Subject: Tracked robot for our bomb disposal squads

Hello,

We equip regional police bomb squads and need a tracked bomb disposal robot with an arm and gripper. It goes to the suspect object so that our officers don't have to. We will take about 40 a year. This is a premium product. A failure beside a device costs us more than the machine does, but we won't pay for features that nobody uses.

Two officers carry it from a van, so 90 kg is the ceiling and lighter is better. Ready to drive, it must fit within 1,050 mm long, 500 mm wide and 900 mm high. It should do 1.5 m/s on the level and climb ordinary stairs pitched at up to 30 degrees.

The arm must hold 7 kg at full stretch straight ahead, at least 1.4 m beyond the front of the robot. It should grip objects up to 90 mm across, such as bottles.

The operator works out of sight by radio. He needs to see the way ahead and behind, what the gripper is doing, and the scene from above the machine. He must also be able to speak to people near it.

Our chargers and other equipment use a nominal 29 V system, and the robot has to run on the same. A working charge should last 3 hours. It will be used in rain, mud and puddles and hosed down afterwards, so we ask for IP67.

Our tools clamp to MIL-STD-1913 rails (21.2 mm wide, 5.23 mm slots at 10.01 mm pitch). Our sensors use four-way A-coded M12 connectors. We also need two firing circuits for leads with 4 mm plugs. These must stay dead until someone has armed them at the robot, and anyone standing beside it must be able to stop it at once.

Regards,
Equipment Office, Explosives Unit

**Design reasoning**

## What the load does to a small vehicle

The hard case is 7 kg held far ahead of a machine that two people can carry. The arm comes out at 1.88 m from shoulder to grip: 445 + 548 + 538 + 348 mm. The payload alone then puts 7 × 9.81 × 1.88 = 129 N m on the shoulder. I estimate another 180 N m from the arm's own weight, about 310 N m in all.

That load also tries to tip the robot. With the arm stretched, I estimate the centre of mass at 130 mm ahead of the front road wheels. A fixed track nose would therefore fall forward. The front idlers sit on swinging arms instead. Lowered, they touch the ground 200 mm further forward, which leaves about 70 mm of margin.

Long tracks that always lie flat would also prop the load, but they resist turning. With the idlers raised, the flat run is 444 mm. At 87 kg and a friction of 0.7, turning on the spot takes 0.7 × 87 × 9.81 × 0.444 / 4 / 0.354 = 187 N per track. With the idlers down it takes about 270 N.

## Folding the arm clear of the rear deck

Two long links would save a joint. For the required reach they would be about 655 mm each. They would fit the length limit, but the folded elbow would lie over the rear deck, where the stop button, the main switch and the mast's bridge belong. Three shorter links end about 60 mm ahead of the button.

Stacked in one plane, three links need three levels. I lay them side by side in two planes, so the folded joints sit at only two heights, 320 and 425 mm.

Each link is a 7075 tray, 68 mm deep and 51 mm wide, with a 4 mm lid. Bending is mild; twist matters more, because the turret can put its rated 140 N m into a bent arm. With the lid on, the shear is 140,000 / (2 × 64.5 × 51.5 × 3) = 7 MPa. An open tray would be far softer, so the lids lie metal to metal and have dowels.

## Torque at each joint

Chains from the turret would lighten the arm, but 260 N m on a 40 mm sprocket radius means 6.5 kN of chain pull. Each pitch joint therefore has its own 150 W gearmotor, a spur stage and a hollow cycloidal reducer.

- **Shoulder:** about 310 N m needed, 330 rated. At 15 degrees/s that is 86 W.
- **Elbow:** the payload gives 7 × 9.81 × 1.43 = 98 N m and the links about 110 more; 260 rated.
- **Forearm:** about 100 N m needed, 140 rated.
- **Wrist pitch:** about 30 N m needed. It shares the forearm's 140 N m drive, to keep one set of parts.
- **Roll:** 8 N m carries 7 kg held 100 mm off its axis (6.9 N m).
- **Turret:** 140 N m. On a 15 degree slope, the stretched arm's 323 N m asks 323 × sin 15° = 84.
- **Idler arms:** 3 kN on a lever of at least 51 mm gives 153 N m. Propping the load takes an estimated 125.
- **Camera tilt:** 0.9 N m holds 1 kg at 90 mm; the pod's own centre lies closer.

The turret's crossed-roller ring bears 29.5 kN × 42.5 mm = 1,250 N m, nearly four times the 323. A shim ground at assembly lets the turret plate seat on both ring and reducer without straining either.

Twelve M6 bolts on a 44 mm circle carry the shoulder and elbow torque by friction: 12 × 14 kN × 0.15 × 22 mm = 554 N m, against a 420 N m peak. The sealant in that joint may lower the friction, so it needs a test.

## Tracks for stairs

Each sprocket gets 25 N m at an effective radius of 83 mm, so the pair pulls 602 N. On 30 degrees, 94 kg with its load needs 461 N for the slope and about 80 N for rolling. At 220 rpm the robot runs at 1.9 m/s unloaded.

The rubber tracks carry two aramid plies. Sprocket teeth enter a central row of windows, and guide lugs about 17 mm wide run in the 22 mm gap between twin wheels. Rockers spread the load over the road wheels. Springs on the idler arms keep the tracks tight.

For the first step, the idler arms rise to 20 degrees above level. That puts the idlers' centres at 112 + 172 × sin 20° = 171 mm, just above a 170 mm riser; at 14 degrees they would stay at 154 mm, 16 mm below its edge. The actuator has 45 mm of stroke for this. The belt then runs about 2 mm clear of the front rollers, but its 14 mm lugs stay between their wheels.

## Gripping a bottle

Two fingers turn on steel sectors, driven by one double rack on an M12 × 1.5 spindle. Its lead angle is about 2.5 degrees, so it holds without power. Each finger has a straight pad at the tip and an angled one behind it. At 28 degrees of opening, the angled pads stand parallel and 89 mm apart. Fully open, they are at least 103 mm apart.

Each finger has 15 N m, or 174 N at the far end of the angled pad, 86 mm out. With a friction of 0.5, the two hold 174 N there against the payload's 69 N.

## Shapes for forty a year

At this volume, casting patterns would still leave every bearing seat to machine. A welded hull would need its shaft bores finished after welding. I mill the structure from plate and anodise it: 6061 for hull and covers, 7075 for links, rockers and the turret's base, plate and shoulder housing. Corners in the links' 43 mm deep main pockets are at least 5.5 mm in radius, so a 10 mm cutter reaches them.

Shafts and guide rods are turned from 42CrMo4. The battery trays are printed in PA12. The tracks do need a compression mould; its two cores meet in the middle plane, so they draw out sideways past the lugs.

Motors, actuators, bearings, cameras and packs are bought. No catalogue reducer of this torque fits the 102 mm joint blocks, so those are built to order.

## Wires, water and safe firing

Five servo boards take two motors each. Four lie on one chain of power and data that runs through the joints' 18 mm bores; the fifth, in the camera head, has its own cable up the mast. Slip rings serve roll and pan.

The deck closes on a 2.5 mm cord in a 1.9 mm groove, a squeeze of 24 %. Covers that come off in service have gaskets, and fixed flanges take sealant. A plugged port allows a leak test.

The stop button drops the motor supply and applies the brakes. The firing board gets power only when the stop loop, a key switch on the tail and a relay worked by the computer are all closed.

## Building it and changing packs

The hull is screwed together, fitted with its drives and electronics, then closed by the deck with the turret drive already on it. Each track slides on together with its sprocket while the springs are slack; the outer wheels follow. Mast, packs and turret come next, then the links from the shoulder outward, with the cable threaded before each lid closes.

The packs lie under the folded arm, which must be raised to change them. If both are flat, a spare on the tail's jump socket powers the arm.

## Check against the brief

- **Mass, 90 kg:** to be weighed. The budget is 78 kg, but adding up the groups gives nearer 87.
- **Size:** met. Length is about 937 mm. Width is 450 mm, or 498 with the camera head turned to its worst angle, which leaves only 2 mm. The sprung mast uses that up by leaning 0.3 degrees, so the head has to face ahead wherever 500 mm is the limit. Height is 800 mm, or about 830 with the camera tilted up.
- **7 kg, 1.4 m ahead:** reach met at about 1.6 m. Shoulder torque has only about 6 % in hand on estimated masses, so it is to be tested, and so is the 70 mm margin against tipping forward. Sideways this load would tip the robot: 323 N m against 94 × 9.81 × 0.216 = 199. The controller limits the reach there. With the idlers up, the robot would fall forward as well, so the controller keeps the arm in until they are down, and keeps them down while it is stretched. Both limits are to be tested.
- **90 mm objects:** met, at least 103 mm.
- **1.5 m/s:** met by gearing, 1.9 m/s unloaded and about 1.6 m/s at the full 602 N of pull.
- **30 degree stairs:** pull met. The first step is to be tested, since the raised idler's centre, at 171 mm, stands only 1 mm above a 170 mm riser. So is pitching on the way up: with the idlers down, the flat run of 644 mm does not always rest on two step edges, which lie 340 mm apart. Behind that run, though, the track rises only 11 mm in the 135 mm to the sprocket. Together they make 644 + 135 = 779 mm, more than the 2 × 340 = 680 that always reaches two edges, and the robot pitches by up to about 2 degrees to rest on them. The arm position that keeps the weight between two edges has to be worked out.
- **3 hours at 29 V:** voltage met. Two 600 Wh packs allow 400 W on average; endurance is to be tested.
- **IP67:** to be tested. The foam seals under the battery lids are the likeliest leak. Immersion doesn't cover hosing down (IEC 60529), so a water jet test, IPX5, has to be added.
- **Views and speech:** met, with front, rear, grip, boom, zoom and thermal cameras and a loudspeaker. The thermal camera goes beyond the views asked for; the buyer still has to say whether the squads would use it.
- **Radio:** a data and video radio with two antennas sits on the camera head. Its range out of sight isn't shown; the link has to be worked out for the buyer's distances and tried behind walls.
- **Rails and sensors:** met, with five rails (21.2 mm wide, 5.23 mm slots at 10.01 mm pitch), one of which also carries the camera boom, and eight four-way A-coded M12 sockets.
- **Firing and stop:** both provided; the interlocks are to be tested. The terminals' 4 mm bores are 20 mm deep, because usual plugs are 14 mm long or more and a 7 mm bore would take half of one at most. The posts stand 32 mm out from the forearm for it. The hold on the leads' plugs is to be tested too.
- **Forty a year, premium:** the processes suit the volume. Cost has not been worked out, and the special reducers are the main supply risk.

design.py (build123d, millimetres) builds the pieces and their assembly, and ends with product, the parts list, where each made piece names the folder of its shop programs. Part 1 of 5:

FILE: design.py
"""Tracked bomb disposal robot. x points to its left, y to its rear, z up."""
import functools
from collections import defaultdict, namedtuple
from math import acos, atan, atan2, cos, degrees, hypot, pi, radians, sin, tan

from build123d import *


# ---- Hull
HULL_IN, HULL_OUT = 94, 108
FLOOR_Z, FLOOR_T, DECK_Z, DECK_TOP = 60, 4, 194, 200
NOSE_Y, TAIL_Y = -295, 416
GASKET_T, SEATED = 0.5, 0.4  # flat gaskets, free and squeezed
FOAM_T, FOAM_SEATED = 1, 0.7  # the soft gasket under the head's thin lid
RIM_Z, NOSE_IN, TAIL_IN = DECK_Z, -280, 375
CORD_D, CORD_GROOVE, CORD_OUT = 2.5, (3.3, 1.9), 3  # the deck's O-ring, its groove, and how far it lies outside the hull's opening
NOSE_SCREWS = [(-296, 92), (-296, 145)]
TAIL_SCREWS = [(407, 100), (407, 160)]
DECK_SCREWS = [(s * 103, y) for s in (1, -1) for y in (-284, -180, -90, 30, 110, 190, 310, 372)] + [(s * 30, y) for s in (1, -1) for y in (-289, 407)]
FLOOR_SCREWS = [(s * 101, y) for s in (1, -1) for y in (-275, -235, -195, -152, -100, -50, 0, 50, 100, 152, 195, 250, 300, 350, 390)]
NOSE_FLOOR_SCREWS, TAIL_FLOOR_SCREWS = ([(x, y) for x in (-66, -22, 22, 66)] for y in (-285, 390))
FLOOR_FRONT, FLOOR_REAR, FLOOR_BEVEL, TAIL_LAND = -290, 398, 3, 382
BRACKET_SCREWS, LUG_EYES = [(-268, 176), (-300, 176)], [(-321, 203), (409, 201)]
BRIDGE_SCREWS = [(267, 178), (296, 178)]
FRONT_GRIP, REAR_GRIP, BRACKET_T = (-398, 266), (414, 276), 14
POD_Z, POD_OUT = 138, 178
POD_SCREWS = [(a * 43, b * 35) for a in (1, -1) for b in (1, -1)]
BADGE_SCREWS = [(a * u, b * 35) for a in (1, -1) for b in (1, -1) for u in (22, 43)]
CONTROLLER_SCREWS = [(a * 30, b * 10) for a in (1, -1) for b in (1, -1)]
LID_OUT, LID_FRONT, LID_REAR, LID_TOP = 132, -18, 255, 226
HANDLE_X, HANDLE_Y, HANDLE_SPAN = 109, 152, 104
KEEPER_X, KEEPER_Y, KEEPER_HALF, KEEPER_SPAN, HINGE_Z = 57, -8, 45, 54, 214
LATCH_X, LATCH_Y, LATCH_SEAT, LATCH_PIN_R = 50, 268, 16, 7
PACK_X, PACK_Y, PACK, PAD_T = 53, 145, (70, 188, 151), 12
TRAY_SCREWS, PACK_KEY = [(0, -103), (0, 103)], 16
POWER_Y, POWER_BOARD, PACK_FUSES = -55, (150, 110), [(45.4, 32), (-45.4, 32)]
POWER_HOLES = [(x, b * 50) for x in (-70, 0, 70) for b in (1, -1)]
SERVO_BOARD, BOARD_T, POST_H, SPACER_T = (96, 50), 1.6, 6, 2
SERVO_HOLES = [(a * 44, b * 21) for a in (1, -1) for b in (1, -1)]
DRIVER_PAD, DRIVER_PADS = (11, 20), [(20, 0), (-20, 0)]  # gap pads under a servo board's two drivers
FIRING_BOARD, FIRING_AT = (50, 48), 192
FIRING_HOLES = [(a * 21, b * 20) for a in (1, -1) for b in (1, -1)]
HULL_SERVO, COMPUTER_Y = (45, -180), 284
COMPUTER_SCREWS = [(a * 76, b * 18) for a in (1, -1) for b in (1, -1)]
STOP_BUTTON, MAIN_SWITCH, MAST_GLAND, VENT = (-5, 360), (75, 358), (82, 282), (385, 176)
REAR_GLAND, CHARGE_SOCKET = (36, 366), (-60, 358)
ARMING_KEY, JUMP_SOCKET = (0, 158), (-50, 158)  # on the tail, as (x, z)
SEAL_T = 1  # bonded sealing washers

# ---- Running gear, as (y, z)
TRACK_X, TRACK_W, BELT_T, CLEAT_H, LUG_H, TRACK_PITCHES = 177, 78, 10, 6, 14, 38
PLY_IN, PLY_W, PLY_T = 9, 30, 1.5  # a ply of aramid cord on each side of the drive windows
WHEEL_R, WHEEL_W, WHEEL_OFF, HUB_H = 38, 22, 11.1, 19
BOGIE_Y, BOGIE_Z, BOGIE_HALF, BOGIE_DROP = 152, 90, 70, 36
BOGIE_SWING, FRONT_WHEEL_SWING = 15, 10  # the foremost wheel stops short of the idler arm
ROCKER_IN, ROCKER_EYE = 163, (42, 2)
STOP_PIN_R = 13
STOP_PINS = [(0, STOP_PIN_R), (0, -STOP_PIN_R)]
DAMPER_X, DAMPER_TOP = 173.5, (74, 140)
ROLLER_Y, ROLLER_Z = 224, 168
SPROCKET, SPROCKET_R, SPROCKET_TEETH = (357, 105), 78, 10
SPROCKET_HUB, DRUM_HALF, OUTER_BEARING_X = (-21, 9), 12, 132
PIVOT, IDLER_ARM, IDLER_RISE, ROD_OFF = (-260, 112), 172, 11, 20
IDLER = (PIVOT[0] - IDLER_ARM * cos(radians(IDLER_RISE)), PIVOT[1] + IDLER_ARM * sin(radians(IDLER_RISE)))
PIVOT_SEAT, PIVOT_SPIGOT = 32, 4  # the seat of a pivot boss in the hull, and how far the boss enters it
RING_GRIP, JOURNAL_GRIP, PIN_GRIP = 0.02, 0.01, 0.03  # bearing seats N7, journals k6, dowel holes
TENSIONER_IN, TENSIONER_OUT = 12, 7  # bogies and idler arms take 4.3 in and 3.3 out; the rest is for 15 mm less belt (tolerance, packed snow) or 7 more
IDLER_SWING, IDLER_DRIVE_X, IDLER_ANCHOR, LEVER_L, LEVER_LEAN, EYE_W = (-9, 35), -63, (-56, 144), 60, 28, 16
ANCHOR_SCREWS = [(a * 13, b * 18) for a in (1, -1) for b in (1, -1)]
RESISTOR, RESISTOR_SCREWS = (-45, -185), [(0, 56), (0, -56)]

# ---- Arm. A link lies in its own x-y plane, z from the face that looks at the next link outward
TURRET_Y, BASE_TOP, PLATE_TOP, TURRET_SKEW = -180, 232, 248, 35
SHOULDER_Y, ELBOW_Y, FRONT_Y, LOWER_Z, UPPER_Z = -218, 227, -311, 320, 425
LOWER_ARM, FOREARM, TIER = ELBOW_Y - SHOULDER_Y, ELBOW_Y - FRONT_Y, UPPER_Z - LOWER_Z
JOINT_GAP, LINK_T, LID_T, WALL, LEDGE = 2, 51, 4, 3.5, 8
DOWEL_SUNK, LID_DOWEL_HOLE, COVER_DOWEL_HOLE = 7, 3.2, 5.2  # 4 mm dowels: depth in a link, and of the blind holes over them
LID_DOWEL_D, LINK_DOWEL_ZONE, LID_DOWEL_ZONE = 4.2, 0.08, 0.1  # the lids' holes take up the position zones of both link and lid
BLOCK_DOWELS, SHOULDER_DOWELS = [(84, 46), (84, -46)], [(85, 50), (48, -46)]
BLOCK, FACET, BEAM = 51, 21, 34
COVER_T, CHEEK_IN, CHEEK_T = 16, 73, 20
HOUSING_T, HOUSING_LID_T = 57, 5
WRIST, WRIST_RISE, MID = 140, 6, 27
COVER_SCREWS = [(u, s * v) for u, v in ((76, 46), (-19, 46), (-46, 19)) for s in (1, -1)]
SHOULDER_COVER_SCREWS = [(33, 47), (62, 57), (108, 57), (108, 39), (33, -46)]
RAIL_YS, RAIL_SCREWS = (-134, 45), [(a * 34, b * 15) for a in (1, -1) for b in (1, -1)]
RAIL_W, RAIL_SLOT, RAIL_PITCH = 21.2, 5.23, 10.01  # MIL-STD-1913
SOCKET_SCREWS = [(-9, -9), (9, 9)]
TERMINALS = [(78, 8), (78, -8)]
LAMP_X, LAMP_Y, LAMP_Z, LAMP_SCREW, LAMP_FOOT = 144, -247, 333, 16, 7
CHEEK_SCREW_YS, PLATE_MID, CHEEK_BLANKS = (-243, -205, -145), 241, [(-139, 279), (-145, 264)]
HOUSING_BOLTS = [(-28, 41), (-72, 38)]
CAP_END, CAP_SCREWS = CHEEK_IN - 2, [(x, y) for x in (7, 65) for y in (-238, -140)]

# ---- Joint drives
RING_D, RING_BOLTS, RING_TOP, SUNK_T, WEB_TOP = {25: 90, 32: 98}, {25: 8, 32: 12}, 33, 26, 33  # by the reducer's ratio
OUTPUT_D, OUTPUT_PCD, BORE_D, NOSE_STEP, INPUT_PCD = 60, 44, 18, 18, 37
SLEW_ID, SLEW_OD, SLEW_T, SLEW_PCD, TURRET_DROP = 55, 120, 15, (65, 105), 18  # crossed-roller ring RU85
SHIM_T = 2
GEAR_Z, PINION_Z, GEAR_AT, GEAR_T = 86, 56, 34, 8
GEAR_CENTRES = (GEAR_Z + PINION_Z) / 2
MOTOR_SCREWS = [(a * 15, b * 15) for a in (1, -1) for b in (1, -1)]
GUARD_AT, GUARD_T, GUARD_POSTS, GUARD_TIE = 43, 1, [(42, 34), (42, -34)], (45, 23.5)
ENCODER_SCREWS = [(-8, -22), (8, -22)]
ACTUATOR_L, ACTUATOR_OUT, ACTUATOR_PCD = 40, 8, 27
ACTUATOR_SCREWS = [(a * 20, b * 20) for a in (1, -1) for b in (1, -1)]

# ---- Gripper, along the roll axis from the wrist's end
CUP_AT, PALM_AT, FINGER_AT, BAR_AT = ACTUATOR_L + ACTUATOR_OUT, 110, 138, 158
FINGER_OFF, FINGER_W, FINGER_OPEN, GRIP_PAD = 25, 24, 35, (28, 3)
BAR_T, GRIP_CENTRE, SPINDLE_PIN, SPINDLE_SHOULDER = 10, 70, -17, 15
SECTOR_M, SECTOR_Z, SECTOR_W = 1.5, 20, 14
SECTOR_R, RACK_PITCH = SECTOR_M * SECTOR_Z / 2, pi * SECTOR_M
FINGER_PINS = [(9, 0), (-9, 0)]
PALM_SCREWS = [(a * 20, b * 7) for a in (1, -1) for b in (1, -1)]
SMALL_MOTOR_SCREWS, GRIP_MOTOR_SCREWS = [(9.5, 0), (-9.5, 0)], [(13, 0), (-13, 0)]
GRIP_CAMERA_AT, GRIP_CAMERA_TILT, CUP_D, CUP_FLAT, MOUNT_FOOT, MOUNT_HALF = (112, 63), 30, 50, 22.5, 9, 11  # the camera looks over the palm's bar at the pads
MOUNT_BORE, MOUNT_WAY, MOUNT_SCREWS = 17, (62, 98), [(u, s * 7) for u in (60, 80) for s in (1, -1)]

# ---- Boom and mast
BOOM_PIVOTS = [(-12, 490), (95, 494)]
MAST_X, MAST_Y, BRIDGE_Z, MAST_D = 176, 318, 268, 44
MAST_WALL, GLAND_FLAT = 6, 20.2
SEAT_Z, SOCKET_Z, TUBE_Z, TUBE_L, HEAD_Z = 290, 337, 362, 120, 493
CLAMP_SCREWS = [(a * x, y) for a in (1, -1) for x, y in ((9, 20), (12.5, -20))]
REAR_CAMERA_X = 52
TIE_BOLT_SEAT, BALL_SEAT = 16, 1.5  # the bolt heads sink 8 and tilt 12 degrees as the mast springs give
HEAD_HALF, HEAD_DEPTH, HEAD_STEP, HEAD_H, YOKE_IN, YOKE_OUT = 47, 34, 128, 168, 32, 51
SPEAKER_Z, WINDOW_Z, HEAD_BOARD_Z, TILT_Z, TILT_DOWN = 77, 148, 98, 244, 19
YOKE_WAY, YOKE_WAY_TOP = 40, 44.5
YOKE_SCREWS = [(-20, 134), (-20, 160), (20, 134)]
HEAD_LID_SCREWS = [(a * x, z) for a in (1, -1) for x, z in ((41, 5), (41.5, 123.5), (27.5, 163.5))]
HEAD_TOP_SCREWS = [(a * 18, -30) for a in (1, -1)] + [(0, 30)]
POD_FRONT, POD_REAR, POD_HALF, POD_HIGH, POD_ROOF, WING_L = 82, 24, 31, 29, 33, 26
POD_GROOVE, POD_GROOVES = (-34, 17), (15, 21, 27)
POD_LAMPS, POD_LAMP_D = [(40, 11), (-40, 11)], 18
BEZEL_SCREWS = [(a * x, z) for a in (1, -1) for x, z in ((26, 0), (13, 22.5), (13, -22.5), (25, -22), (52.5, 11))]
POD_LID_SCREWS = [(a * 26.5, y) for a in (1, -1) for y in (-65.5, 19.5)]

ALU, ALU_HARD, STAINLESS = "aluminium 6061-T6", "aluminium 7075-T6", "stainless steel 303"
ALLOY_STEEL = "alloy steel 42CrMo4"  # bar bought quenched and tempered
TAN, BLACK, STEEL, PLASTIC = "#a8917f anodised aluminium", "#1c1c20 anodised aluminium", "stainless steel", "black plastic"
PITCH = {2.5: 0.45, 3: 0.5, 4: 0.7, 5: 0.8, 6: 1, 8: 1.25, 10: 1.5, 12: 1.5, 14: 1.5}
XY, YZ, XZ = Plane.XY, Plane.YZ, Plane.XZ  # heights over XZ count forward
YELLOW, GASKET, FOAM = "#e3b712 plastic", ("silicone", "black rubber"), ("foam", "black rubber")
CENTRE, FLIP = [(0, 0)], Rot(180, 0, 0)

# ======================================================================== Parts list
PIECES, MAKERS, HOLES, STEPS, THREADS, in_hand = {}, {}, defaultdict(list), {}, defaultdict(list), []
Hole = namedtuple("Hole", "at along d depth kind")


def listed(name, entry):
    """Enters a piece in the parts list; its holes and threads are noted under its name while it is built."""
    def enter(function):
        @functools.cache
        def build():
            in_hand.append(name)
            part = function()
            part.label = in_hand.pop()
            return part
        PIECES[name], MAKERS[name] = entry, build
        return build
    return enter


def made(name, material, finish, **more):
    return listed(name, {"folder": name.lower().replace(" ", "_"), "material": material, "finish": finish, **more})


def bought(name, what, finish=STEEL, grams=None, **more):
    return listed(name, {"bought": what, "finish": finish, **({"grams": grams} if grams else {}), **more})


# ======================================================================== Sketches
def polar(r, angle, about=(0, 0)):
    return about[0] + r * cos(radians(angle)), about[1] + r * sin(radians(angle))


def ring(pcd, count, first=0, about=(0, 0)):
    return [polar(pcd / 2, first + 360 * k / count, about) for k in range(count)]


def moved(place, points):
    return [tuple((place * Pos(*p)).position)[:2] for p in points]


def both(points):
    """A half outline, and its mirror image across x on the way back."""
    return points + [(p[0], -p[1], *p[2:]) for p in points[::-1]]


def across(points):
    """A half outline, and its mirror image across y on the way back."""
    return points + [(-p[0], *p[1:]) for p in points[::-1]]


def joined_up(corners):
    """A face through corners, each a point or the three points of an arc."""
    edges = []
    for this, following in zip(corners, corners[1:] + corners[:1]):
        if len(this) == 3:
            edges.append(Edge.make_three_point_arc(*this))
        if (Vector(this[-1]) - Vector(following[0])).length > 1e-6:
            edges.append(Edge.make_line(this[-1], following[0]))
    return Face(Wire(edges))


def outline(points, r=0):
    """A polygon with corners rounded to r, or to a point's third number."""
    corners = []
    for before, this, after in zip(points[-1:] + points[:-1], points, points[1:] + points[:1]):
        radius, at = this[2] if len(this) > 2 else r, Vector(*this[:2])
        a, b = (Vector(*before[:2]) - at).normalized(), (Vector(*after[:2]) - at).normalized()
        half = acos(max(-1, a.dot(b))) / 2
        corners.append([at + a * (radius / tan(half)), at + (a + b).normalized() * (radius / sin(half) - radius), at + b * (radius / tan(half))] if radius and half < 1.56 else [at])
    return joined_up(corners)


def rect(x0, x1, y0, y1, r=0):
    return outline([(x0, y0), (x1, y0), (x1, y1), (x0, y1)], r)


def disc(d, at=(0, 0)):
    return Face(Wire.make_circle(d / 2, Plane((*at, 0))))


def wraps(circles):
    """For a band that runs anticlockwise round circles (x, y, r; a hollow has r < 0): where it meets each, and how far it wraps."""
    normals = [degrees(atan2(b[1] - a[1], b[0] - a[0]) - acos((a[2] - b[2]) / hypot(b[0] - a[0], b[1] - a[1]))) for a, b in zip(circles, circles[1:] + circles[:1])]
    return [(on, (off - on) % 360 if c[2] > 0 else -((on - off) % 360)) for c, on, off in zip(circles, normals[-1:] + normals[:-1], normals)]


def band(*circles):
    return joined_up([[polar(c[2], on + wrap * f, c[:2]) for f in (0, 0.5, 1)] for c, (on, wrap) in zip(circles, wraps(circles))])


def slot(a, b, width):
    return band((*a, width / 2), (*b, width / 2))


def with_bosses(face, points, r=4, blend=5.5):
    """A pocket's outline with a screw boss standing into it at each point."""
    with BuildSketch() as sketch:
        add(face)
        with Locations(*points):
            Circle(r, mode=Mode.SUBTRACT)
        fillet([v for v in sketch.vertices() if any(abs(hypot(v.X - x, v.Y - y) - r) < 1e-3 for x, y in points)], blend)
    return sketch.sketch


def involute_teeth(module, teeth, backlash):
    """20 degree involute teeth, the first on +x."""
    pitch_r = module * teeth / 2
    base, root, tip = pitch_r * cos(radians(20)), pitch_r - 1.25 * module, pitch_r + module
    unrolled = lambda r: tan(acos(min(1, base / r))) - acos(min(1, base / r))
    half = lambda r: degrees((pi * module / 2 - backlash) / (2 * pitch_r) + unrolled(pitch_r) - unrolled(r))
    radii, corners = (max(base, root), pitch_r, tip), []
    for k in range(teeth):
        at = 360 * k / teeth
        corners += [[polar(root, at - half(root))], [polar(r, at - half(r)) for r in radii], [polar(r, at + half(r)) for r in radii[::-1]], [polar(root, at + half(root))]]
    return joined_up(corners)


# ======================================================================== Features
def pad(face, start, end, plane=XY, mode=Mode.ADD):
    extrude(plane.offset(start) * face, amount=abs(end - start), dir=plane.z_dir * (1 if end > start else -1), mode=mode)


def pocket(face, start, end, plane=XY):
    pad(face, start, end, plane, Mode.SUBTRACT)


def each(face, places):
    return Sketch([f for p in places for f in ((p if isinstance(p, Location) else Pos(*p)) * face).faces()])


def facets(low, high, start, end, plane=XY, mode=Mode.ADD):
    loft([plane.offset(start) * low.face(), plane.offset(end) * high.face()], ruled=True, mode=mode)


def holes(points, d, start, end, plane=XY, kind="drill"):
    """Holes that enter at start: drilled, or reamed H7."""
    pocket(each(disc(d), points), start, end, plane)
    HOLES[in_hand[-1]] += [Hole(plane.from_local_coords((*p, start)), plane.z_dir * (1 if end > start else -1), d, abs(end - start), kind) for p in points]


def thread(points, d, start, end, plane=XY, male=True, pitch=None):
    ends = lambda p, z: [round(v, 3) for v in plane.from_local_coords((*p, z))]
    THREADS[in_hand[-1]] += [{"male": male, "d": d, "pitch": pitch or PITCH[d], "from": ends(p, start), "to": ends(p, end)} for p in points]


def tapped(points, d, start, end, plane=XY, blind=True):
    """Tapped holes; a blind one is drilled two pitches deeper."""
    holes(points, d, start, end, plane, "tap" if blind else "tap through")
    thread(points, d, start, end, plane, male=False)
    if blind:
        pocket(each(disc(d - PITCH[d]), points), end, end + 2 * PITCH[d] * (1 if end > start else -1), plane)


def counterbored(points, d, start, seat, end, plane=XY):
    """For ISO 4762 screws of size d, whose heads bear at seat."""
    holes(points, {3: 6.5, 4: 8, 5: 9.5, 6: 11}[d], start, seat, plane, "flat")
    holes(points, {3: 3.4, 4: 4.5, 5: 5.5, 6: 6.6}[d], seat, end, plane)


def seats(points, d, start, end, plane=XY):
    """Bores H7 with a lead-in."""
    holes(points, d, start, end, plane, "bore")
    for p in points:
        with Locations(plane.offset(start).location * Pos(*p) * Rot(0 if end > start else 180, 0, 0)):
            Cone(d / 2 + 0.4, d / 2, 0.4, align=(Align.CENTER, Align.CENTER, Align.MIN), mode=Mode.SUBTRACT)


def turned(start, outside, inside=(), edge=0.4):
    """A round body along z from start; outside and inside are steps (diameter, up to z). Outer corners get a lead-in chamfer."""
    stairs = lambda steps: [(d / 2, z) for (d, top), low in zip(steps, [start] + [s[1] for s in steps]) for z in (low, top)]
    points, profile = stairs(outside) + stairs(inside or [(0, outside[-1][1])])[::-1], []
    for before, this, after in zip(points[-1:] + points[:-1], points, points[1:] + points[:1]):
        a, b = Vector(before) - Vector(this), Vector(after) - Vector(this)
        broken = edge and this[0] and b.cross(a).Z > 0 and min(a.length, b.length) > 2 * edge
        profile += [tuple(Vector(this) + v.normalized() * edge)[:2] for v in (a, b)] if broken else [this]
    revolve(XZ * outline(profile), Axis.Z)
    STEPS[in_hand[-1]] = (start, list(outside), list(inside), edge)


def keyway(bore, width, depth, start, end):
    pocket(rect(0, bore / 2 + depth, -width / 2, width / 2), start, end)  # DIN 6885


def gasket(outside, windows, *screws, thick=GASKET_T):
    """A flat gasket; screws: (points, hole diameter)."""
    with BuildPart() as p:
        pad(outside, 0, thick)
        for window in windows:
            pocket(window, 0, thick)
        for points, d in screws:
            holes(points, d, thick, 0)
    return p.part


def foam_gasket(*shapes):
    return gasket(*shapes, thick=FOAM_T)


def top_edges(part, axis=Axis.Z, end=-1):
    return [e for f in part.faces().filter_by(axis).group_by(axis)[end] for e in f.outer_wire().edges()]


POST_SCREWS, DRIVE_SCREWS, CAP_RING = ring(42, 4, 45), ring(66, 6), ring(84, 3, 90)
OUTPUT_SCREWS, INPUT_SCREWS, FLANGE_SCREWS = {25: ring(OUTPUT_PCD, 6), 32: ring(OUTPUT_PCD, 12)}, ring(INPUT_PCD, 6), ring(ACTUATOR_PCD, 4, 45)
MAST_SPRINGS, RIM_SCREWS, ROCKER_SCREWS = ring(46, 3, 30), ring(119, 5), ring(35, 4, 45)
SLEW_SCREWS = [ring(pcd, 8, 22.5) for pcd in SLEW_PCD]


# ======================================================================== Hull
def hull_side(s):
    """A side wall with its tie-down lugs; ribs run to the bogie posts."""
    inner, outer = s * HULL_IN, s * HULL_OUT
    posts = [PIVOT] + [(e * y, z) for e in (1, -1) for y, z in ((BOGIE_Y, BOGIE_Z), (ROLLER_Y, ROLLER_Z))]
    bays = [[(194, 176), (84, 176), (140, 119), (165, 119), (194, 136)], [(76, 172), (76, 78), (122, 78), (130, 114)], [(200, 130), (178, 116), (182, 78), (230, 78), (230, 130)]]
    with BuildPart() as p:
        pad(outline([(FLOOR_FRONT, FLOOR_Z), (FLOOR_REAR, FLOOR_Z), (TAIL_Y, 78), (TAIL_Y, 170, 8), (426, 184, 8), (426, 218, 16), (394, 218, 15), (386, RIM_Z, 3.5),
                     (-298, RIM_Z, 3.5), (-308, 221, 16), (-339, 221, 18), (-339, 109, 5)]), inner, outer, YZ)
        for bay in [[(e * y, z) for y, z in bay] for bay in bays for e in (1, -1)] + [[(256, 78), (310, 78), (310, 160), (256, 160)]]:
            pocket(outline(bay, 5.5), outer, outer - s * 7, YZ)
        pocket(rect(-334, -317, 118, 172, 5.5), inner, inner + s * 3, YZ)
        pocket(rect(-36, 36, POD_Z - 24, POD_Z + 24, 8), inner, outer, YZ)
        for eye in LUG_EYES:
            pocket(disc(17, eye), outer, inner, YZ)
            for face, way in ((outer, -s), (inner, s)):
                facets(disc(20, eye), disc(17, eye), face, face + 1.5 * way, YZ, Mode.SUBTRACT)
        pocket(disc(27, PIVOT), outer, inner, YZ)
        seats([PIVOT], PIVOT_SEAT, outer, outer - s * (PIVOT_SPIGOT + 0.5), YZ)
        seats([SPROCKET], 42, outer, inner, YZ)
        holes(moved(Pos(*SPROCKET), DRIVE_SCREWS), 5.5, outer, inner, YZ)
        holes(moved(Pos(0, POD_Z), POD_SCREWS), 4.5, outer, inner, YZ)
        tapped([q for post in posts for q in moved(Pos(*post), POST_SCREWS)], 4, outer, inner, YZ, blind=False)
        tapped(BRACKET_SCREWS + BRIDGE_SCREWS, 6, outer, inner, YZ, blind=False)
        counterbored(NOSE_SCREWS + TAIL_SCREWS, 5, outer, outer - s * 6, inner, YZ)
        tapped([q for q in DECK_SCREWS if q[0] * s > HULL_IN], 4, RIM_Z, DECK_Z - 9)
        tapped([q for q in FLOOR_SCREWS if q[0] * s > HULL_IN], 4, FLOOR_Z, FLOOR_Z + 10)
        if s > 0:
            tapped([VENT], 12, outer, inner, YZ, blind=False)
        else:
            tapped(moved(Pos(*IDLER_ANCHOR), ANCHOR_SCREWS), 6, inner, inner + s * 9.6, YZ)
    return p.part


@made("Left hull side", ALU, TAN)
def make_left_hull_side():
    return hull_side(1)


@made("Right hull side", ALU, TAN)
def make_right_hull_side():
    return hull_side(-1)


@made("Nose", ALU, TAN)
def make_nose():
    with BuildPart() as p:
        pad(outline([(NOSE_IN, FLOOR_Z), (NOSE_IN, RIM_Z), (NOSE_Y, RIM_Z), (-312, RIM_Z - 17 / tan(radians(30))), (-312, 82), (FLOOR_FRONT, FLOOR_Z)]), -HULL_IN, HULL_IN, YZ)
        pocket(rect(-76, 76, 84, 172, 9), -NOSE_IN, 303, XZ)
        pocket(rect(-HULL_OUT, IDLER_DRIVE_X + 2 * EYE_W, PIVOT[1] - 16, PIVOT[1] + 66, 9), -NOSE_IN, 4 - NOSE_IN, XZ)  # the idler lever runs 4 clear
        tapped(NOSE_FLOOR_SCREWS, 4, FLOOR_Z, FLOOR_Z + 10)
        for s in (1, -1):
            tapped(NOSE_SCREWS, 5, s * HULL_IN, s * (HULL_IN - 10), YZ)
        tapped([q for q in DECK_SCREWS if abs(q[0]) < HULL_IN and q[1] < 0], 4, RIM_Z, DECK_Z - 9)
    return p.part


def on_tail(x, z):
    return Plane((x, TAIL_Y, z), (-1, 0, 0), (0, 1, 0))


@made("Tail", ALU, TAN)
def make_tail():
    with BuildPart() as p:
        pad(outline([(TAIL_LAND, FLOOR_Z), (FLOOR_REAR, FLOOR_Z), (TAIL_Y, 78), (TAIL_Y, RIM_Z), (TAIL_IN, RIM_Z), (TAIL_IN, 186), (399, 186), (399, 74), (TAIL_LAND + 3, 74), (TAIL_LAND, 71)]), -HULL_IN, HULL_IN, YZ)
        pocket(rect(-76, 76, 86, 176, 9), -399, -411, XZ)
        tapped(TAIL_FLOOR_SCREWS, 4, FLOOR_Z, FLOOR_Z + 9)
        pocket(disc(22.5), 0, -5, on_tail(*ARMING_KEY))  # IEC 60947-5-1 panel hole
        holes(CENTRE, 9, 0, -5, on_tail(*JUMP_SOCKET))
        tapped(SOCKET_SCREWS, 3, 0, -5, on_tail(*JUMP_SOCKET), blind=False)
        for s in (1, -1):
            tapped(TAIL_SCREWS, 5, s * HULL_IN, s * (HULL_IN - 10), YZ)
        tapped([q for q in DECK_SCREWS if abs(q[0]) < HULL_IN and q[1] > 0], 4, RIM_Z, DECK_Z - 9)
    return p.part


POWER_PLACE, HULL_SERVO_PLACE = Pos(0, POWER_Y, FLOOR_Z), Pos(*HULL_SERVO, FLOOR_Z) * Rot(0, 0, 90)
PACK_PLACES = [Pos(s * PACK_X, PACK_Y, FLOOR_Z) for s in (1, -1)]
BASE = Plane((0, TURRET_Y, BASE_TOP), (0, 1, 0), (0, 0, -1)).location
BASE_SCREWS = [(u, s * v) for u, v in ((-30, 85), (20, 85), (75, 85), (130, 85), (-77, 22)) for s in (1, -1)]
DECK_REAR = [(HULL_OUT, 383), (HULL_IN - 0.5, 383, 0), (HULL_IN - 0.5, TAIL_Y)]
BASE_ROOM = [(-34, 71), (137, 71)]


@made("Floor", ALU, TAN)
def make_floor():
    top, under = FLOOR_Z, FLOOR_Z - FLOOR_T
    with BuildPart() as p:
        pad(rect(-HULL_OUT, HULL_OUT, FLOOR_FRONT, FLOOR_REAR, 3), under, top)
        pocket(outline([(FLOOR_REAR - FLOOR_BEVEL, under), (FLOOR_REAR, under), (FLOOR_REAR, under + FLOOR_BEVEL)]), -HULL_OUT, HULL_OUT, YZ)  # it rides over a stair's edge
        holes(FLOOR_SCREWS + NOSE_FLOOR_SCREWS + TAIL_FLOOR_SCREWS, 4.5, top, under)
        tapped(moved(Pos(*RESISTOR), RESISTOR_SCREWS), 4, top, under, blind=False)
        tapped(moved(POWER_PLACE, POWER_HOLES) + moved(HULL_SERVO_PLACE, SERVO_HOLES), 3, top, under, blind=False)
        tapped(moved(Pos(0, COMPUTER_Y), COMPUTER_SCREWS) + [q for place in PACK_PLACES for q in moved(place, TRAY_SCREWS)], 4, top, under, blind=False)
    return p.part


def latch_pin(s):
    return polar(LATCH_PIN_R, 90 - s * 45, (s * LATCH_X, LATCH_Y))


def round_the_opening(out):
    return rect(-HULL_IN - out, HULL_IN + out, NOSE_IN - out, TAIL_IN + out, out + 2)


@made("Deck", ALU, TAN)
def make_deck():
    with BuildPart() as p:
        pad(outline(across([(HULL_OUT, NOSE_Y), (HULL_OUT, LID_FRONT - 24), (LID_OUT, LID_FRONT), (LID_OUT, LID_REAR), (HULL_OUT, LID_REAR, 0), *DECK_REAR]), 2), DECK_Z, DECK_TOP)
        pocket(each(rect(-37, 37, 22, 242, 4), [(PACK_X, 0), (-PACK_X, 0)]), DECK_Z, DECK_TOP)
        pocket(outline(moved(BASE, both(BASE_ROOM)), 8), DECK_Z, DECK_TOP)
        pocket(outline(moved(BASE * Rot(0, 0, TURRET_SKEW), both([(102, 28), (85, 41), (0, 46)])), 4) + disc(RING_D[32] + 2, (0, TURRET_Y)), DECK_Z, DECK_TOP)
        pocket(round_the_opening(CORD_OUT + CORD_GROOVE[0] / 2) - round_the_opening(CORD_OUT - CORD_GROOVE[0] / 2), DECK_Z, DECK_Z + CORD_GROOVE[1])
        holes(DECK_SCREWS, 4.5, DECK_TOP, DECK_Z)
        holes([STOP_BUTTON, MAIN_SWITCH], 22.5, DECK_TOP, DECK_Z)  # IEC 60947-5-1 panel hole
        tapped(moved(BASE, BASE_SCREWS) + [(s * KEEPER_X + e * KEEPER_SPAN / 2, KEEPER_Y) for s in (1, -1) for e in (1, -1)] + [(s * LATCH_X, LATCH_Y) for s in (1, -1)], 5, DECK_TOP, DECK_Z, blind=False)
        holes([latch_pin(s) for s in (1, -1)], 3 - PIN_GRIP, DECK_TOP, DECK_TOP - 4.5, kind="ream")
        tapped([MAST_GLAND, REAR_GLAND], 12, DECK_TOP, DECK_Z, blind=False)
        holes([CHARGE_SOCKET], 8.1, DECK_TOP, DECK_Z)
        tapped(moved(Pos(*CHARGE_SOCKET), SOCKET_SCREWS), 3, DECK_TOP, DECK_Z, blind=False)
    return p.part


EAR_REACH, EAR_HIGH, EAR_LOW = KEEPER_Y - LID_FRONT, LID_TOP - HINGE_Z, HINGE_Z - DECK_TOP
LID_OPEN = round(degrees(acos(-EAR_LOW / hypot(EAR_REACH, EAR_HIGH)) - atan2(EAR_REACH, EAR_HIGH)), 1)  # past upright, the ears' corners meet the deck


def battery_lid(s):
    """Its two ears turn on the keeper's pins; the rear edge is bevelled for the latch to ride up."""
    flip = lambda points: [(s * q[0], *q[1:]) for q in points]
    inner, outer = KEEPER_X - KEEPER_HALF - 0.3, KEEPER_X + KEEPER_HALF + 0.3
    with BuildPart() as p:
        pad(outline([(KEEPER_Y + 0.5, DECK_TOP), (LID_REAR, DECK_TOP), (LID_REAR, LID_TOP - 2), (LID_REAR - 2, LID_TOP), (LID_FRONT, LID_TOP), (LID_FRONT, DECK_TOP + EAR_REACH + 0.5)]), s, s * LID_OUT, YZ)
        pocket(outline(flip([(inner, -30), (outer, -30), (outer, 10), (inner, 10)]), 3.5), DECK_TOP, LID_TOP)
        holes([(KEEPER_Y, HINGE_Z)], 6.1, s, s * inner, YZ)
        holes([(KEEPER_Y, HINGE_Z)], 6.1, s * LID_OUT, s * outer, YZ)
        pocket(outline(flip([(LID_OUT - 7, LID_TOP), (LID_OUT, LID_TOP), (LID_OUT, LID_TOP - 7)])), -LID_FRONT, -LID_REAR, XZ)
        pocket(outline(flip([(6, LID_TOP), (1, LID_TOP), (1, LID_TOP - 5)])), -LID_FRONT, -LID_REAR, XZ)
        pocket(outline(flip([(12, 21), (121, 21), (121, 244), (12, 244)]), 8.5), DECK_TOP, LID_TOP - 4)
        pocket(outline(flip([(5, 14), (128, 14), (128, 251), (5, 251)]), 12), DECK_TOP, DECK_TOP + 2)  # seat of the seal
        pocket(Pos(s * HANDLE_X, HANDLE_Y) * rect(-13, 13, -40, 40, 8.5), LID_TOP, LID_TOP - 1.5)  # finger room under the handle
        holes([(s * HANDLE_X, HANDLE_Y + e * HANDLE_SPAN / 2) for e in (1, -1)], 5.5, LID_TOP, LID_TOP - 4)
    return p.part


@made("Left battery lid", ALU, TAN)
def make_left_battery_lid():
    return battery_lid(1)


@made("Right battery lid", ALU, TAN)
def make_right_battery_lid():
    return battery_lid(-1)


@made("Lid seal", "foam", "black rubber")
def make_lid_seal():
    with BuildPart() as p:
        pad(rect(-61, 61, -118, 118, 12), 0, 3)
        pocket(rect(-55, 55, -112, 112, 9), 0, 3)
    return p.part


@made("Pack pad", "foam", "black rubber")
def make_pack_pad():
    with BuildPart() as p:
        pad(rect(-25, 25, -70, 70, 5), 0, PAD_T)
    return p.part


@made("Lid keeper", ALU, BLACK)
def make_lid_keeper():
    with BuildPart() as p:
        pad(rect(-KEEPER_HALF, KEEPER_HALF, -8, 16, 3), 0, 23)
        chamfer(top_edges(p.part), 2)
        for s in (1, -1):
            holes([(0, EAR_LOW)], 6 - PIN_GRIP, s * KEEPER_HALF, s * (KEEPER_HALF - 11), YZ, "ream")
        counterbored([(e * KEEPER_SPAN / 2, 0) for e in (1, -1)], 5, 23, 10, 0)
    return p.part


@made("Lid latch", ALU, "aluminium")
def make_lid_latch():
    cap = lambda a, s: [polar(1.7, a + b, polar(LATCH_PIN_R, a)) for b in ((0, 90, 180) if s > 0 else (180, 270, 360))]
    arc = lambda r: [polar(r, a) for a in (46.5, 90, 133.5)]
    with BuildPart() as p:
        pad(outline([(-11, -46, 4), (11, -46, 4), (11, 11, 10.9), (-11, 11, 10.9)]), LID_TOP - DECK_TOP, LID_TOP - DECK_TOP + 6)
        pad(disc(21), 0, LID_TOP - DECK_TOP)
        pocket(slot((0, -36), (0, -22), 9), 0, 33)
        pocket(joined_up([arc(LATCH_PIN_R + 1.7), cap(133.5, 1), arc(LATCH_PIN_R - 1.7)[::-1], cap(46.5, -1)]), 0, 4.5)  # the stop pin's travel
        holes(CENTRE, 12.5, LID_TOP - DECK_TOP + 6, LATCH_SEAT - 0.8, kind="flat")
        holes(CENTRE, 6.1, LATCH_SEAT - 0.8, 0)
    return p.part


@made("Handle", ALU, BLACK)
def make_handle():
    half = HANDLE_SPAN / 2
    with BuildPart() as p:
        pad(outline([(half - 6, 0), (half + 6, 0), (half + 6, 30, 5), (0, 44, 150), (-half - 6, 30, 5), (-half - 6, 0), (6 - half, 0), (6 - half, 24, 7), (0, 35, 140), (half - 6, 24, 7)]), -11, 11, YZ)
        tapped([(0, half), (0, -half)], 5, 0, 11)
        holes([(a * 5.5, b * (half - 2)) for a in (1, -1) for b in (1, -1)], 4, 33, 27, kind="flat")
    return p.part


def pack_outline(out, ahead=0):
    """The rear corners are cut off: the pack seats one way round only."""
    w, l = PACK[0] / 2 + out, PACK[1] / 2 + out
    return outline(across([(w, -l - ahead), (w, l - PACK_KEY - 0.6 * out), (w - PACK_KEY - 0.6 * out, l)]), 6)


@made("Battery tray", "PA12", PLASTIC)
def make_battery_tray():
    """A flared rim and two ramps lead the pack home from anywhere in the deck's opening.."""
    front = -PACK[1] / 2 - 0.3
    with BuildPart() as p:
        pad(pack_outline(4), 0, 40)
        pad(rect(-14, 14, front - 30, 109, 5), 0, 4)
        pocket(pack_outline(0.3), 3, 40)
        facets(pack_outline(0.3, 20), pack_outline(3.2, 20), 30, 40, mode=Mode.SUBTRACT)
        pocket(rect(-45, 45, front - 10, front + 6), 10, 40)
        for s in (1, -1):
            pad(outline([(front, 0), (front, 10), (front - 28, 50), (front - 30, 50), (front - 30, 0)]), s * 9, s * 14, YZ)
        pocket(each(rect(-22, 22, -36, 36, 6), [(0, 42), (0, -42)]), 0, 3)
        holes(TRAY_SCREWS, 4.5, 4, 0)
    return p.part


SIDE_POD, SIDE_POD_ROOM = both([(68, 16), (43, 41), (-43, 41), (-68, 16)]), (-56, 56, -30, 30, 12)


@made("Side pod", ALU, TAN)
def make_side_pod():
    depth = POD_OUT - HULL_OUT - SEATED
    with BuildPart() as p:
        pad(outline(SIDE_POD, 3), 0, depth)
        pocket(rect(*SIDE_POD_ROOM), 0, depth)
        tapped(POD_SCREWS, 4, 0, 9)
        tapped(BADGE_SCREWS, 3, depth, depth - 8)
    return p.part


@made("Side pod gasket", *GASKET)
def make_side_pod_gasket():
    return gasket(outline(SIDE_POD, 3), [rect(*SIDE_POD_ROOM)], (BADGE_SCREWS, 3.4))


@made("Ribbed plate", ALU, TAN)
def make_ribbed_plate():
    """Closes the side pod, cools the traction controller and carries the dampers."""
    eye = DAMPER_TOP[1] - POD_Z
    with BuildPart() as p:
        pad(outline(across([(12, -40), (17, -44), (56, -44), (68, -32), (68, eye - 9), (80, eye - 5), (80, eye + 5), (68, eye + 9), (68, 32), (56, 44), (17, 44), (12, 40)]), 3), 0, 4)
        pad(rect(-66, 66, -31, 31, 6), 4, 8)
        for u in range(-60, 61, 6):
            clear = 26 * max(0, 1 - (u / 50) ** 2) ** 0.5
            for a, b in ((clear + 2, 34), (-clear - 2, -34)) if clear else ((-34, 34),):
                pocket(slot((u, a), (u, b), 3.4), 8, 5)
        pocket(band((27, 0, 17), (0, -45, 68.5), (-27, 0, 17), (0, 45, 68.5)), 8, 7.5)
        holes(BADGE_SCREWS, 3.4, 4, 0)
        holes([(e * DAMPER_TOP[0], eye) for e in (1, -1)], 4.5, 4, 0)
        tapped(CONTROLLER_SCREWS, 3, 0, 5.4)
    return p.part


@made("Grip bracket", ALU, BLACK)
def make_grip_bracket():
    with BuildPart() as p:
        pad(band((*FRONT_GRIP, 15), (-356, 208, 8), (-310, 175, 10), (-266, 175, 10), (-261, 195, 5), (-332, 242, -10)), 0, BRACKET_T)
        holes(BRACKET_SCREWS + [FRONT_GRIP], 6.6, BRACKET_T, 0)
    return p.part


@made("Bridge plate", ALU, BLACK)
def make_bridge_plate():
    with BuildPart() as p:
        pad(band((*BRIDGE_SCREWS[0], 10), (*BRIDGE_SCREWS[1], 10), (366, 238, -22), (*REAR_GRIP, 13), (MAST_Y, BRIDGE_Z, 24), (261, 205, 4)), 0, BRACKET_T)
        holes(BRIDGE_SCREWS + [REAR_GRIP], 6.6, BRACKET_T, 0)
        seats([(MAST_Y, BRIDGE_Z)], 30.1, BRACKET_T, 0)
        tapped([(MAST_Y, BRACKET_T / 2)], 5, -BRIDGE_Z - 24, -BRIDGE_Z - 14, XZ, blind=False)
    return p.part


@made("Grip", ALU, BLACK)
def make_grip():
    with BuildPart() as p:
        turned(0, [(23, 80), (29, 88)], [(0, 48), (17, 88)], edge=1)
        tapped(CENTRE, 6, 0, 14)
    return p.part


@made("Bridge tube", ALU, BLACK)
def make_bridge_tube():
    with BuildPart() as p:
        turned(-HULL_OUT - BRACKET_T, [(30, MAST_X + 17)], [(22, MAST_X + 17)], edge=0)
        holes([(0, s * (HULL_OUT + BRACKET_T / 2)) for s in (1, -1)], 5.2, -15, -13, XZ, "flat")  # seats of the set screws
    return p.part


# ======================================================================== Running gear
ROAD_Y, ROAD_Z = BOGIE_Y + BOGIE_HALF, BOGIE_Z - BOGIE_DROP
TRACK_PATH = [(*SPROCKET, SPROCKET_R), (ROLLER_Y, ROLLER_Z, WHEEL_R), (-ROLLER_Y, ROLLER_Z, WHEEL_R), (*IDLER, WHEEL_R), (-ROAD_Y, ROAD_Z, WHEEL_R), (ROAD_Y, ROAD_Z, WHEEL_R)]


def track_loop(out):
    return band(*[(y, z, r + out) for y, z, r in TRACK_PATH])


def cord_line():
    return track_loop((BELT_T + PLY_T) / 2) - track_loop((BELT_T - PLY_T) / 2)


def track_places(phase):
    """A place on the belt's cord line at each pitch, x outward; the first window lies behind the sprocket."""
    cord = [(y, z, r + BELT_T / 2) for y, z, r in TRACK_PATH]
    legs = []
    for this, following, (on, wrap) in zip(cord, cord[1:] + cord[:1], wraps(cord)):
        legs.append((this, on, radians(wrap) * this[2], (Vector(polar(following[2], on + wrap, following[:2])) - Vector(polar(this[2], on + wrap, this[:2]))).length))
    length, places = sum(leg[2] + leg[3] for leg in legs), []
    for k in range(TRACK_PITCHES):
        run = (radians(-legs[0][1] % 360) * cord[0][2] + (k + phase) * length / TRACK_PITCHES) % length
        for (y, z, r), on, arc, straight in legs:
            if 0 <= run < arc + straight:
                places.append(Pos(y, z) * Rot(0, 0, on + degrees(min(run, arc) / r)) * Pos(r, max(0, run - arc)))
            run -= arc + straight
    return places

def track_tread():
    """Cross cleats, pairs of studs, guide lugs and drive windows."""
    face = BELT_T / 2
    with BuildPart() as cleat:
        pad(outline(both([(face - 2, 9), (face + CLEAT_H, 4.5)])), -TRACK_W / 2, TRACK_W / 2)
    with BuildPart() as studs:
        with Locations(*[Pos(face - 2, 0, z) * Rot(0, 90, 0) for z in (-22, 22)]):
            Cone(8.5, 5, CLEAT_H + 2, align=(Align.CENTER, Align.CENTER, Align.MIN))
    with BuildPart() as lug:
        facets(rect(-5, 5, -6, 6), rect(-13, 13, -9, 9), -face - LUG_H, 3 - face, YZ)
    with BuildPart() as window:
        facets(rect(-9, 9, -6.5, 6.5), rect(-12, 12, -7.5, 7.5), -face - 2, face + 1, YZ)
    return [[place * solid for place in track_places(phase) for solid in b.part.solids()] for b, phase in ((cleat, 0.5), (studs, 0), (lug, 0.5), (window, 0))]


@made("Track", "rubber NR", "#2b2b2d rubber")
def make_track():
    cleats, studs, lugs, windows = track_tread()
    with BuildPart() as p:
        pad(track_loop(BELT_T), -TRACK_W / 2, TRACK_W / 2)
        pocket(track_loop(0), -TRACK_W / 2, TRACK_W / 2)
        add(cleats + studs + lugs)
        add(windows, mode=Mode.SUBTRACT)
        for s in (1, -1):
            pocket(cord_line(), s * PLY_IN, s * (PLY_IN + PLY_W))
    return p.part


@bought("Track cord", "endless woven aramid belt 30 x 1.5 x 1990, dipped for bonding to rubber", "#2b2b2d rubber", 70, material="fabric", flexible=True)
def make_track_cord():  # two stretch 0.05 % under the peak 900 N
    with BuildPart() as p:
        pad(cord_line(), 0, PLY_W)
    return p.part


def spoke_windows(count, hub, rim, spoke, r):
    """The openings between spokes, the first spoke on +y."""
    half = 180 / count
    near, far = (half - degrees(atan2(spoke / 2 + r, (q * q - (spoke / 2 + r) ** 2) ** 0.5)) for q in (hub + r, rim - r))
    corner = lambda q, at, a, b: [polar(r, a + (b - a) * f, polar(q, at)) for f in (0, 0.5, 1)]
    window = joined_up([corner(rim - r, -far, -half - 90, -far), [polar(rim, a) for a in (-far, 0, far)], corner(rim - r, far, far, half + 90),
                        corner(hub + r, near, half + 90, 180 + near), [polar(hub, a) for a in (near, 0, -near)], corner(hub + r, -near, 180 - near, 270 - half)])
    return each(window, [Rot(0, 0, 90 + half + 2 * half * k) for k in range(count)])


@made("Wheel", ALU, BLACK)
def make_wheel():
    with BuildPart() as p:
        pad(disc(2 * WHEEL_R), 0, WHEEL_W)
        chamfer(p.edges().filter_by(GeomType.CIRCLE), 1)
        pad(disc(16), 0, -1)
        pocket(disc(68), WHEEL_W, HUB_H - 3)
        pad(disc(26), HUB_H - 3, HUB_H)
        pocket(spoke_windows(3, 15, 33, 11, 5.5), 0, WHEEL_W)
        holes(CENTRE, 10, HUB_H, -1, kind="ream")
    return p.part


@made("Wheel axle", STAINLESS, STEEL)
def make_wheel_axle():
    seat, end = WHEEL_OFF - 1, WHEEL_OFF + HUB_H - 0.6
    with BuildPart() as p:
        turned(-end, [(9.97, -seat), (12 + JOURNAL_GRIP, seat), (9.97, end)])
        for s in (1, -1):
            tapped(CENTRE, 6, s * end, s * (end - 13))
    return p.part


@made("Roller axle", STAINLESS, STEEL)
def make_roller_axle():
    end = TRACK_X - HULL_OUT + WHEEL_OFF + HUB_H - 0.6
    with BuildPart() as p:
        turned(2, [(16, 4.9), (12 + JOURNAL_GRIP, 35.1), (9.97, end)])
        tapped(CENTRE, 6, end, end - 13)
    return p.part


@made("Roller spacer", ALU, BLACK)
def make_roller_spacer():
    with BuildPart() as p:
        turned(0, [(18, 24)], [(10.2, 24)])
    return p.part


@made("Roller post", ALU, TAN)
def make_roller_post():
    with BuildPart() as p:
        turned(0, [(50, 5), (34, 35)], [(28 - RING_GRIP, 13), (24, 27), (28 - RING_GRIP, 35)])
        holes(POST_SCREWS, 4.5, 0, 5)
    return p.part


@made("Bogie post", ALU_HARD, TAN)
def make_bogie_post():
    shoulder = ROCKER_IN - HULL_OUT - 0.2
    with BuildPart() as p:
        turned(0, [(50, 5), (34, shoulder), (13.95, 80.2)], [(18, 36), (0, 80.2)])
        holes(POST_SCREWS, 4.5, 0, 5)
        holes(STOP_PINS, 5 - PIN_GRIP, shoulder, shoulder - 8, kind="ream")
        tapped(CENTRE, 6, 80.2, 68)
    return p.part


@made("Pivot boss", ALU, TAN)
def make_pivot_boss():
    """Its spigot holds the seal, and passes the cross shaft's load into the hull side."""
    with BuildPart() as p:
        turned(-PIVOT_SPIGOT, [(PIVOT_SEAT - 0.02, 0), (50, 5), (34, 36.8)], [(28, 6 - PIVOT_SPIGOT), (21, 16.8), (23, 36.8)])
        holes(POST_SCREWS, 4.5, 0, 5)
    return p.part


@made("End cap", ALU, TAN)
def make_end_cap():
    with BuildPart() as p:
        pad(disc(26), 0, 3)
        holes(CENTRE, 6.6, 3, 0)
    return p.part


def rocker(s, outer_swing):
    """s: the side of the damper's lug; outer_swing: how far the wheel on the other side may rise."""
    axles, eye = [(e * BOGIE_HALF, -BOGIE_DROP) for e in (1, -1)], (s * ROCKER_EYE[0], ROCKER_EYE[1])
    circles = [(*axles[0], 18), (55, -8, -6), (*ROCKER_EYE, 6), (28, 16, -7), (0, 0, 22), (-34, 4, -8), (*axles[1], 18), (0, -52, -28)]
    with BuildPart() as p:
        pad(band(*[(s * u, v, r) for u, v, r in circles][::s]), 0, 28)
        for face, sunk, floor in ((0, 4, 12), (28, 24, 16)):
            pocket(each(disc(2 * WHEEL_R + 4), axles), face, sunk)
            seats(axles, 28 - RING_GRIP, sunk, floor)
        pocket(each(disc(24), axles), 12, 16)
        pocket(disc(20, eye), 0, POD_OUT - ROCKER_IN)
        pocket(disc(27), 28, 25)
        ends = [polar(STOP_PIN_R + 0.1, 90 + s * a) for a in (2 - BOGIE_SWING, outer_swing - 2)]
        pocket(each(slot(*ends, 6), [Rot(0, 0, a) for a in (0, 180)]), 0, 5)  # the stop pins' travel
        seats(CENTRE, 16, 25, 0)
        holes([eye], 4.5, 28, POD_OUT - ROCKER_IN)
        tapped(ROCKER_SCREWS, 3, 28, 21)
    return p.part


@made("Left front rocker", ALU_HARD, TAN)
def make_left_front_rocker():
    return rocker(1, FRONT_WHEEL_SWING)


@made("Right front rocker", ALU_HARD, TAN)
def make_right_front_rocker():
    return rocker(-1, FRONT_WHEEL_SWING)


@made("Left rear rocker", ALU_HARD, TAN)
def make_left_rear_rocker():
    return rocker(-1, BOGIE_SWING)


@made("Right rear rocker", ALU_HARD, TAN)
def make_right_rear_rocker():
    return rocker(1, BOGIE_SWING)


RODS, ROD_D, ROD_FLOOR, ROD_KEEPER, KEEPER_SEAT = [(0, ROD_OFF), (0, -ROD_OFF)], 14, 15, 45, 11.3
ARM_END, ARM_HALF, HEAD_FACE, HEAD_BAR, ROD_BUSHES = 63, 32, IDLER_ARM - 52, 11, (27, 48)
NUT_T, NUT_TRAVEL = 8, 5  # the nuts set the track's tension, by this much each way; run back to the head with the idlers down, they free the springs
NUT_AT, ROD_GROOVE = HEAD_FACE - NUT_TRAVEL - NUT_T, 5
KEEPER_SCREWS = [(ROD_KEEPER, z) for _, z in RODS]


@made("Idler arm", ALU_HARD, TAN)
def make_idler_arm():
    with BuildPart() as p:
        pad(band((0, 0, 16), (18, -20.5, -8.5), (ARM_END - 1, -11, 1), (ARM_END - 1, 11, 1), (18, 20.5, -8.5)), -ARM_HALF, ARM_HALF)
        holes(CENTRE, 20, ARM_HALF, -ARM_HALF, kind="ream")
        keyway(20, 6, 2.8, -ARM_HALF, ARM_HALF)
        pocket(rect(40, 80, -7, 7), -14, 14, XZ)
        for a, b in ((1, 1), (1, -1), (-1, 1), (-1, -1)):
            pocket(outline([(a * 7, b * (ARM_HALF + 1)), (a * 13, b * (ARM_HALF + 1)), (a * 13, b * (ARM_HALF - 5))]), ARM_END, 22, YZ)  # the prongs' bevels
        holes(RODS, ROD_D + 2, ARM_END, ROD_BUSHES[0], YZ, "bore")
        holes(RODS, ROD_D + 0.5, ROD_BUSHES[0], ROD_FLOOR, YZ, "flat")
        holes(KEEPER_SCREWS, 8, 12, KEEPER_SEAT, XZ, "flat")
        tapped(KEEPER_SCREWS, 4, KEEPER_SEAT, 6, XZ, blind=False)
    return p.part


@made("Idler head", ALU_HARD, TAN)
def make_idler_head():
    face = HEAD_FACE - IDLER_ARM
    with BuildPart() as p:
        pad(band((0, 0, 18), (-22, 20, -8), (face + 1, 11, 1), (face + 1, -11, 1), (-22, -20, -8)), -ARM_HALF, ARM_HALF)
        for s in (1, -1):
            pocket(rect(face + HEAD_BAR, 20, -20, 20), s * ARM_HALF, s * 10)
            seats(CENTRE, 28 - RING_GRIP, s * 10, s * 2)
        pocket(disc(24), -2, 2)
        tapped(RODS, ROD_D, face, face + HEAD_BAR, YZ, blind=False)
    return p.part


@made("Guide rod", ALLOY_STEEL, "nickel")
def make_guide_rod():
    """One diameter throughout: a 2 g landing on one idler gives 360 MPa in the thread and 450 at the groove, half the steel's yield."""
    tip = HEAD_FACE + HEAD_BAR
    with BuildPart() as p:
        turned(ROD_FLOOR + TENSIONER_IN, [(ROD_D - 0.05, tip)])
        thread(CENTRE, ROD_D, tip, NUT_AT - NUT_TRAVEL - 2)
        pocket(slot((0, ROD_KEEPER - TENSIONER_OUT + 0.2), (0, ROD_KEEPER + TENSIONER_IN + 0.2), 4.4), ROD_GROOVE, ROD_D, XZ)  # the keeper screw stops the rod and keeps it from turning
    return p.part


KEY_L, CROSS_KEY_L, KEY_FLOOR = 28, 56, 6.5
CROSS_KEYS, SPROCKET_KEYS = (-TRACK_X, IDLER_DRIVE_X, TRACK_X), (80, TRACK_X + sum(SPROCKET_HUB) / 2 - 0.5)


def key_seats(places, length):
    pocket(each(slot((0, 3 - length / 2), (0, length / 2 - 3), 5.97), [(0, z) for z in places]), KEY_FLOOR, 11, YZ)  # DIN 6885 A 6 x 6, P9


@made("Cross shaft", ALLOY_STEEL, "nickel")
def make_cross_shaft():
    end = TRACK_X + 32
    with BuildPart() as p:
        turned(-end, [(19.95, end)], edge=0)
        key_seats(CROSS_KEYS, CROSS_KEY_L)
        for s in (1, -1):
            tapped(CENTRE, 6, s * end, s * (end - 12))
    return p.part


LEVER_PIN, LEVER_SCREW = polar(LEVER_L, 90 + LEVER_LEAN - IDLER_RISE), (0, -22)


@made("Idler lever", ALU_HARD, TAN)
def make_idler_lever():
    half = CROSS_KEY_L / 2
    with BuildPart() as p:
        pad(band((0, 0, 20), (*LEVER_PIN, 10)), -EYE_W, EYE_W)
        pad(disc(38), -half, half)
        pocket(rect(-40, 20, LEVER_PIN[1] - 22, 80), -EYE_W / 2 - 0.2, EYE_W / 2 + 0.2)
        holes(CENTRE, 20, half, -half, kind="ream")
        keyway(20, 6, 2.8, -half, half)
        holes([LEVER_PIN], 10 - PIN_GRIP, EYE_W, -EYE_W, kind="ream")
        tapped([LEVER_SCREW], 5, -19, -9, YZ, blind=False)
    return p.part


@made("Idler anchor", ALU_HARD, TAN)
def make_idler_anchor():
    """The clevis that ties the idler actuator to the hull side.."""
    eye = HULL_IN + IDLER_DRIVE_X
    with BuildPart() as p:
        pad(rect(-20, 20, -24, 24, 4), 0, 8)
        pad(rect(-12, 20, -10, 10, 4), 8, eye + EYE_W)
        pocket(rect(-30, 12, eye - EYE_W / 2 - 0.2, eye + EYE_W / 2 + 0.2), -10, 10, XZ)
        holes(CENTRE, 10 - PIN_GRIP, eye + EYE_W, 0, kind="ream")
        holes(ANCHOR_SCREWS, 6.6, 8, 0)
    return p.part


@made("Sprocket shaft", ALLOY_STEEL, "nickel")
def make_sprocket_shaft():
    shoulder, end = TRACK_X + SPROCKET_HUB[0], TRACK_X + SPROCKET_HUB[1] - 0.3
    with BuildPart() as p:
        turned(63, [(19.98, 106), (25 + JOURNAL_GRIP, 120), (30, OUTER_BEARING_X), (25 + JOURNAL_GRIP, shoulder), (19.98, end)])
        key_seats(SPROCKET_KEYS, KEY_L)  # 45 MPa on the flanks at the rated torque, 82 at the peak
        tapped(CENTRE, 6, end, end - 13)
    return p.part


@made("Bearing housing", ALU, TAN)
def make_bearing_housing():
    seat = OUTER_BEARING_X + 12 - HULL_OUT
    with BuildPart() as p:
        turned(0, [(78, 8), (56, seat + 10)], [(47 - RING_GRIP, seat), (40, seat + 10)])
        holes(DRIVE_SCREWS, 5.5, 0, 8)
    return p.part


DRUM_D = 2 * (SPROCKET_R - LUG_H - 1)


@made("Sprocket", ALU_HARD, BLACK)
def make_sprocket():
    root, (inner, outer) = DRUM_D / 2 + 0.5, SPROCKET_HUB
    tooth = [(root, -11, 3.5), (SPROCKET_R + 8, -5, 2), (SPROCKET_R + 8, 5, 2), (root, 11, 3.5)]
    with BuildPart() as p:
        pad(disc(DRUM_D), -DRUM_HALF, DRUM_HALF)
        pad(outline([(*q, c[2]) for k in range(SPROCKET_TEETH) for c in tooth for q in moved(Rot(0, 0, 360 * k / SPROCKET_TEETH), [c[:2]])]), -6, 6)
        pocket(disc(111), DRUM_HALF, 4)
        pad(disc(36), inner, outer)
        holes(ring(76, 6), 24, 4, -DRUM_HALF)
        holes(CENTRE, 20, outer, inner, kind="ream")
        keyway(20, 6, 2.8, inner, outer)
        tapped(CAP_RING, 5, 4, -DRUM_HALF, blind=False)
        for s in (1, -1):
            tapped(RIM_SCREWS, 4, s * DRUM_HALF, s * 4)
    return p.part


@made("Sprocket rim", ALU, BLACK)
def make_sprocket_rim():
    """One on each side of the guide lugs carries the belt at its pitch line."""
    with BuildPart() as p:
        turned(-1, [(2 * SPROCKET_R, 11)], [(DRUM_D + 0.1, 0), (111, 3), (2 * SPROCKET_R - 8, 11)])
        holes(RIM_SCREWS, 4.5, 3, 0)
    return p.part


@made("Sprocket cap", ALU, BLACK)
def make_sprocket_cap():
    with BuildPart() as p:
        pad(disc(110), 0, 13)
        chamfer(top_edges(p.part), 2)
        pocket(spoke_windows(6, 17, 48, 12, 3.5), 13, 8)
        pocket(disc(37), 0, 5.5)
        pocket(disc(28), 5.5, 11.5)
        counterbored(CAP_RING, 5, 13, 8, 0)
    return p.part


# ======================================================================== Arm
def far_end(length, rise=0):
    return Pos(length, rise) * Rot(0, 0, 180)


def socket_face(end, up):
    """The facet of a joint block that carries an accessory socket."""
    return Plane(end * Rot(0, 0, up * 135) * YZ.location * Pos(0, MID, BLOCK))


INNER = BEAM - WALL
BLOCK_END = both([(105, BEAM, 8), (88, BLOCK), (-FACET, BLOCK), (-BLOCK, FACET)])
DRIVE_ROOM = both([(101, INNER), (86, 41), (0, 41)])
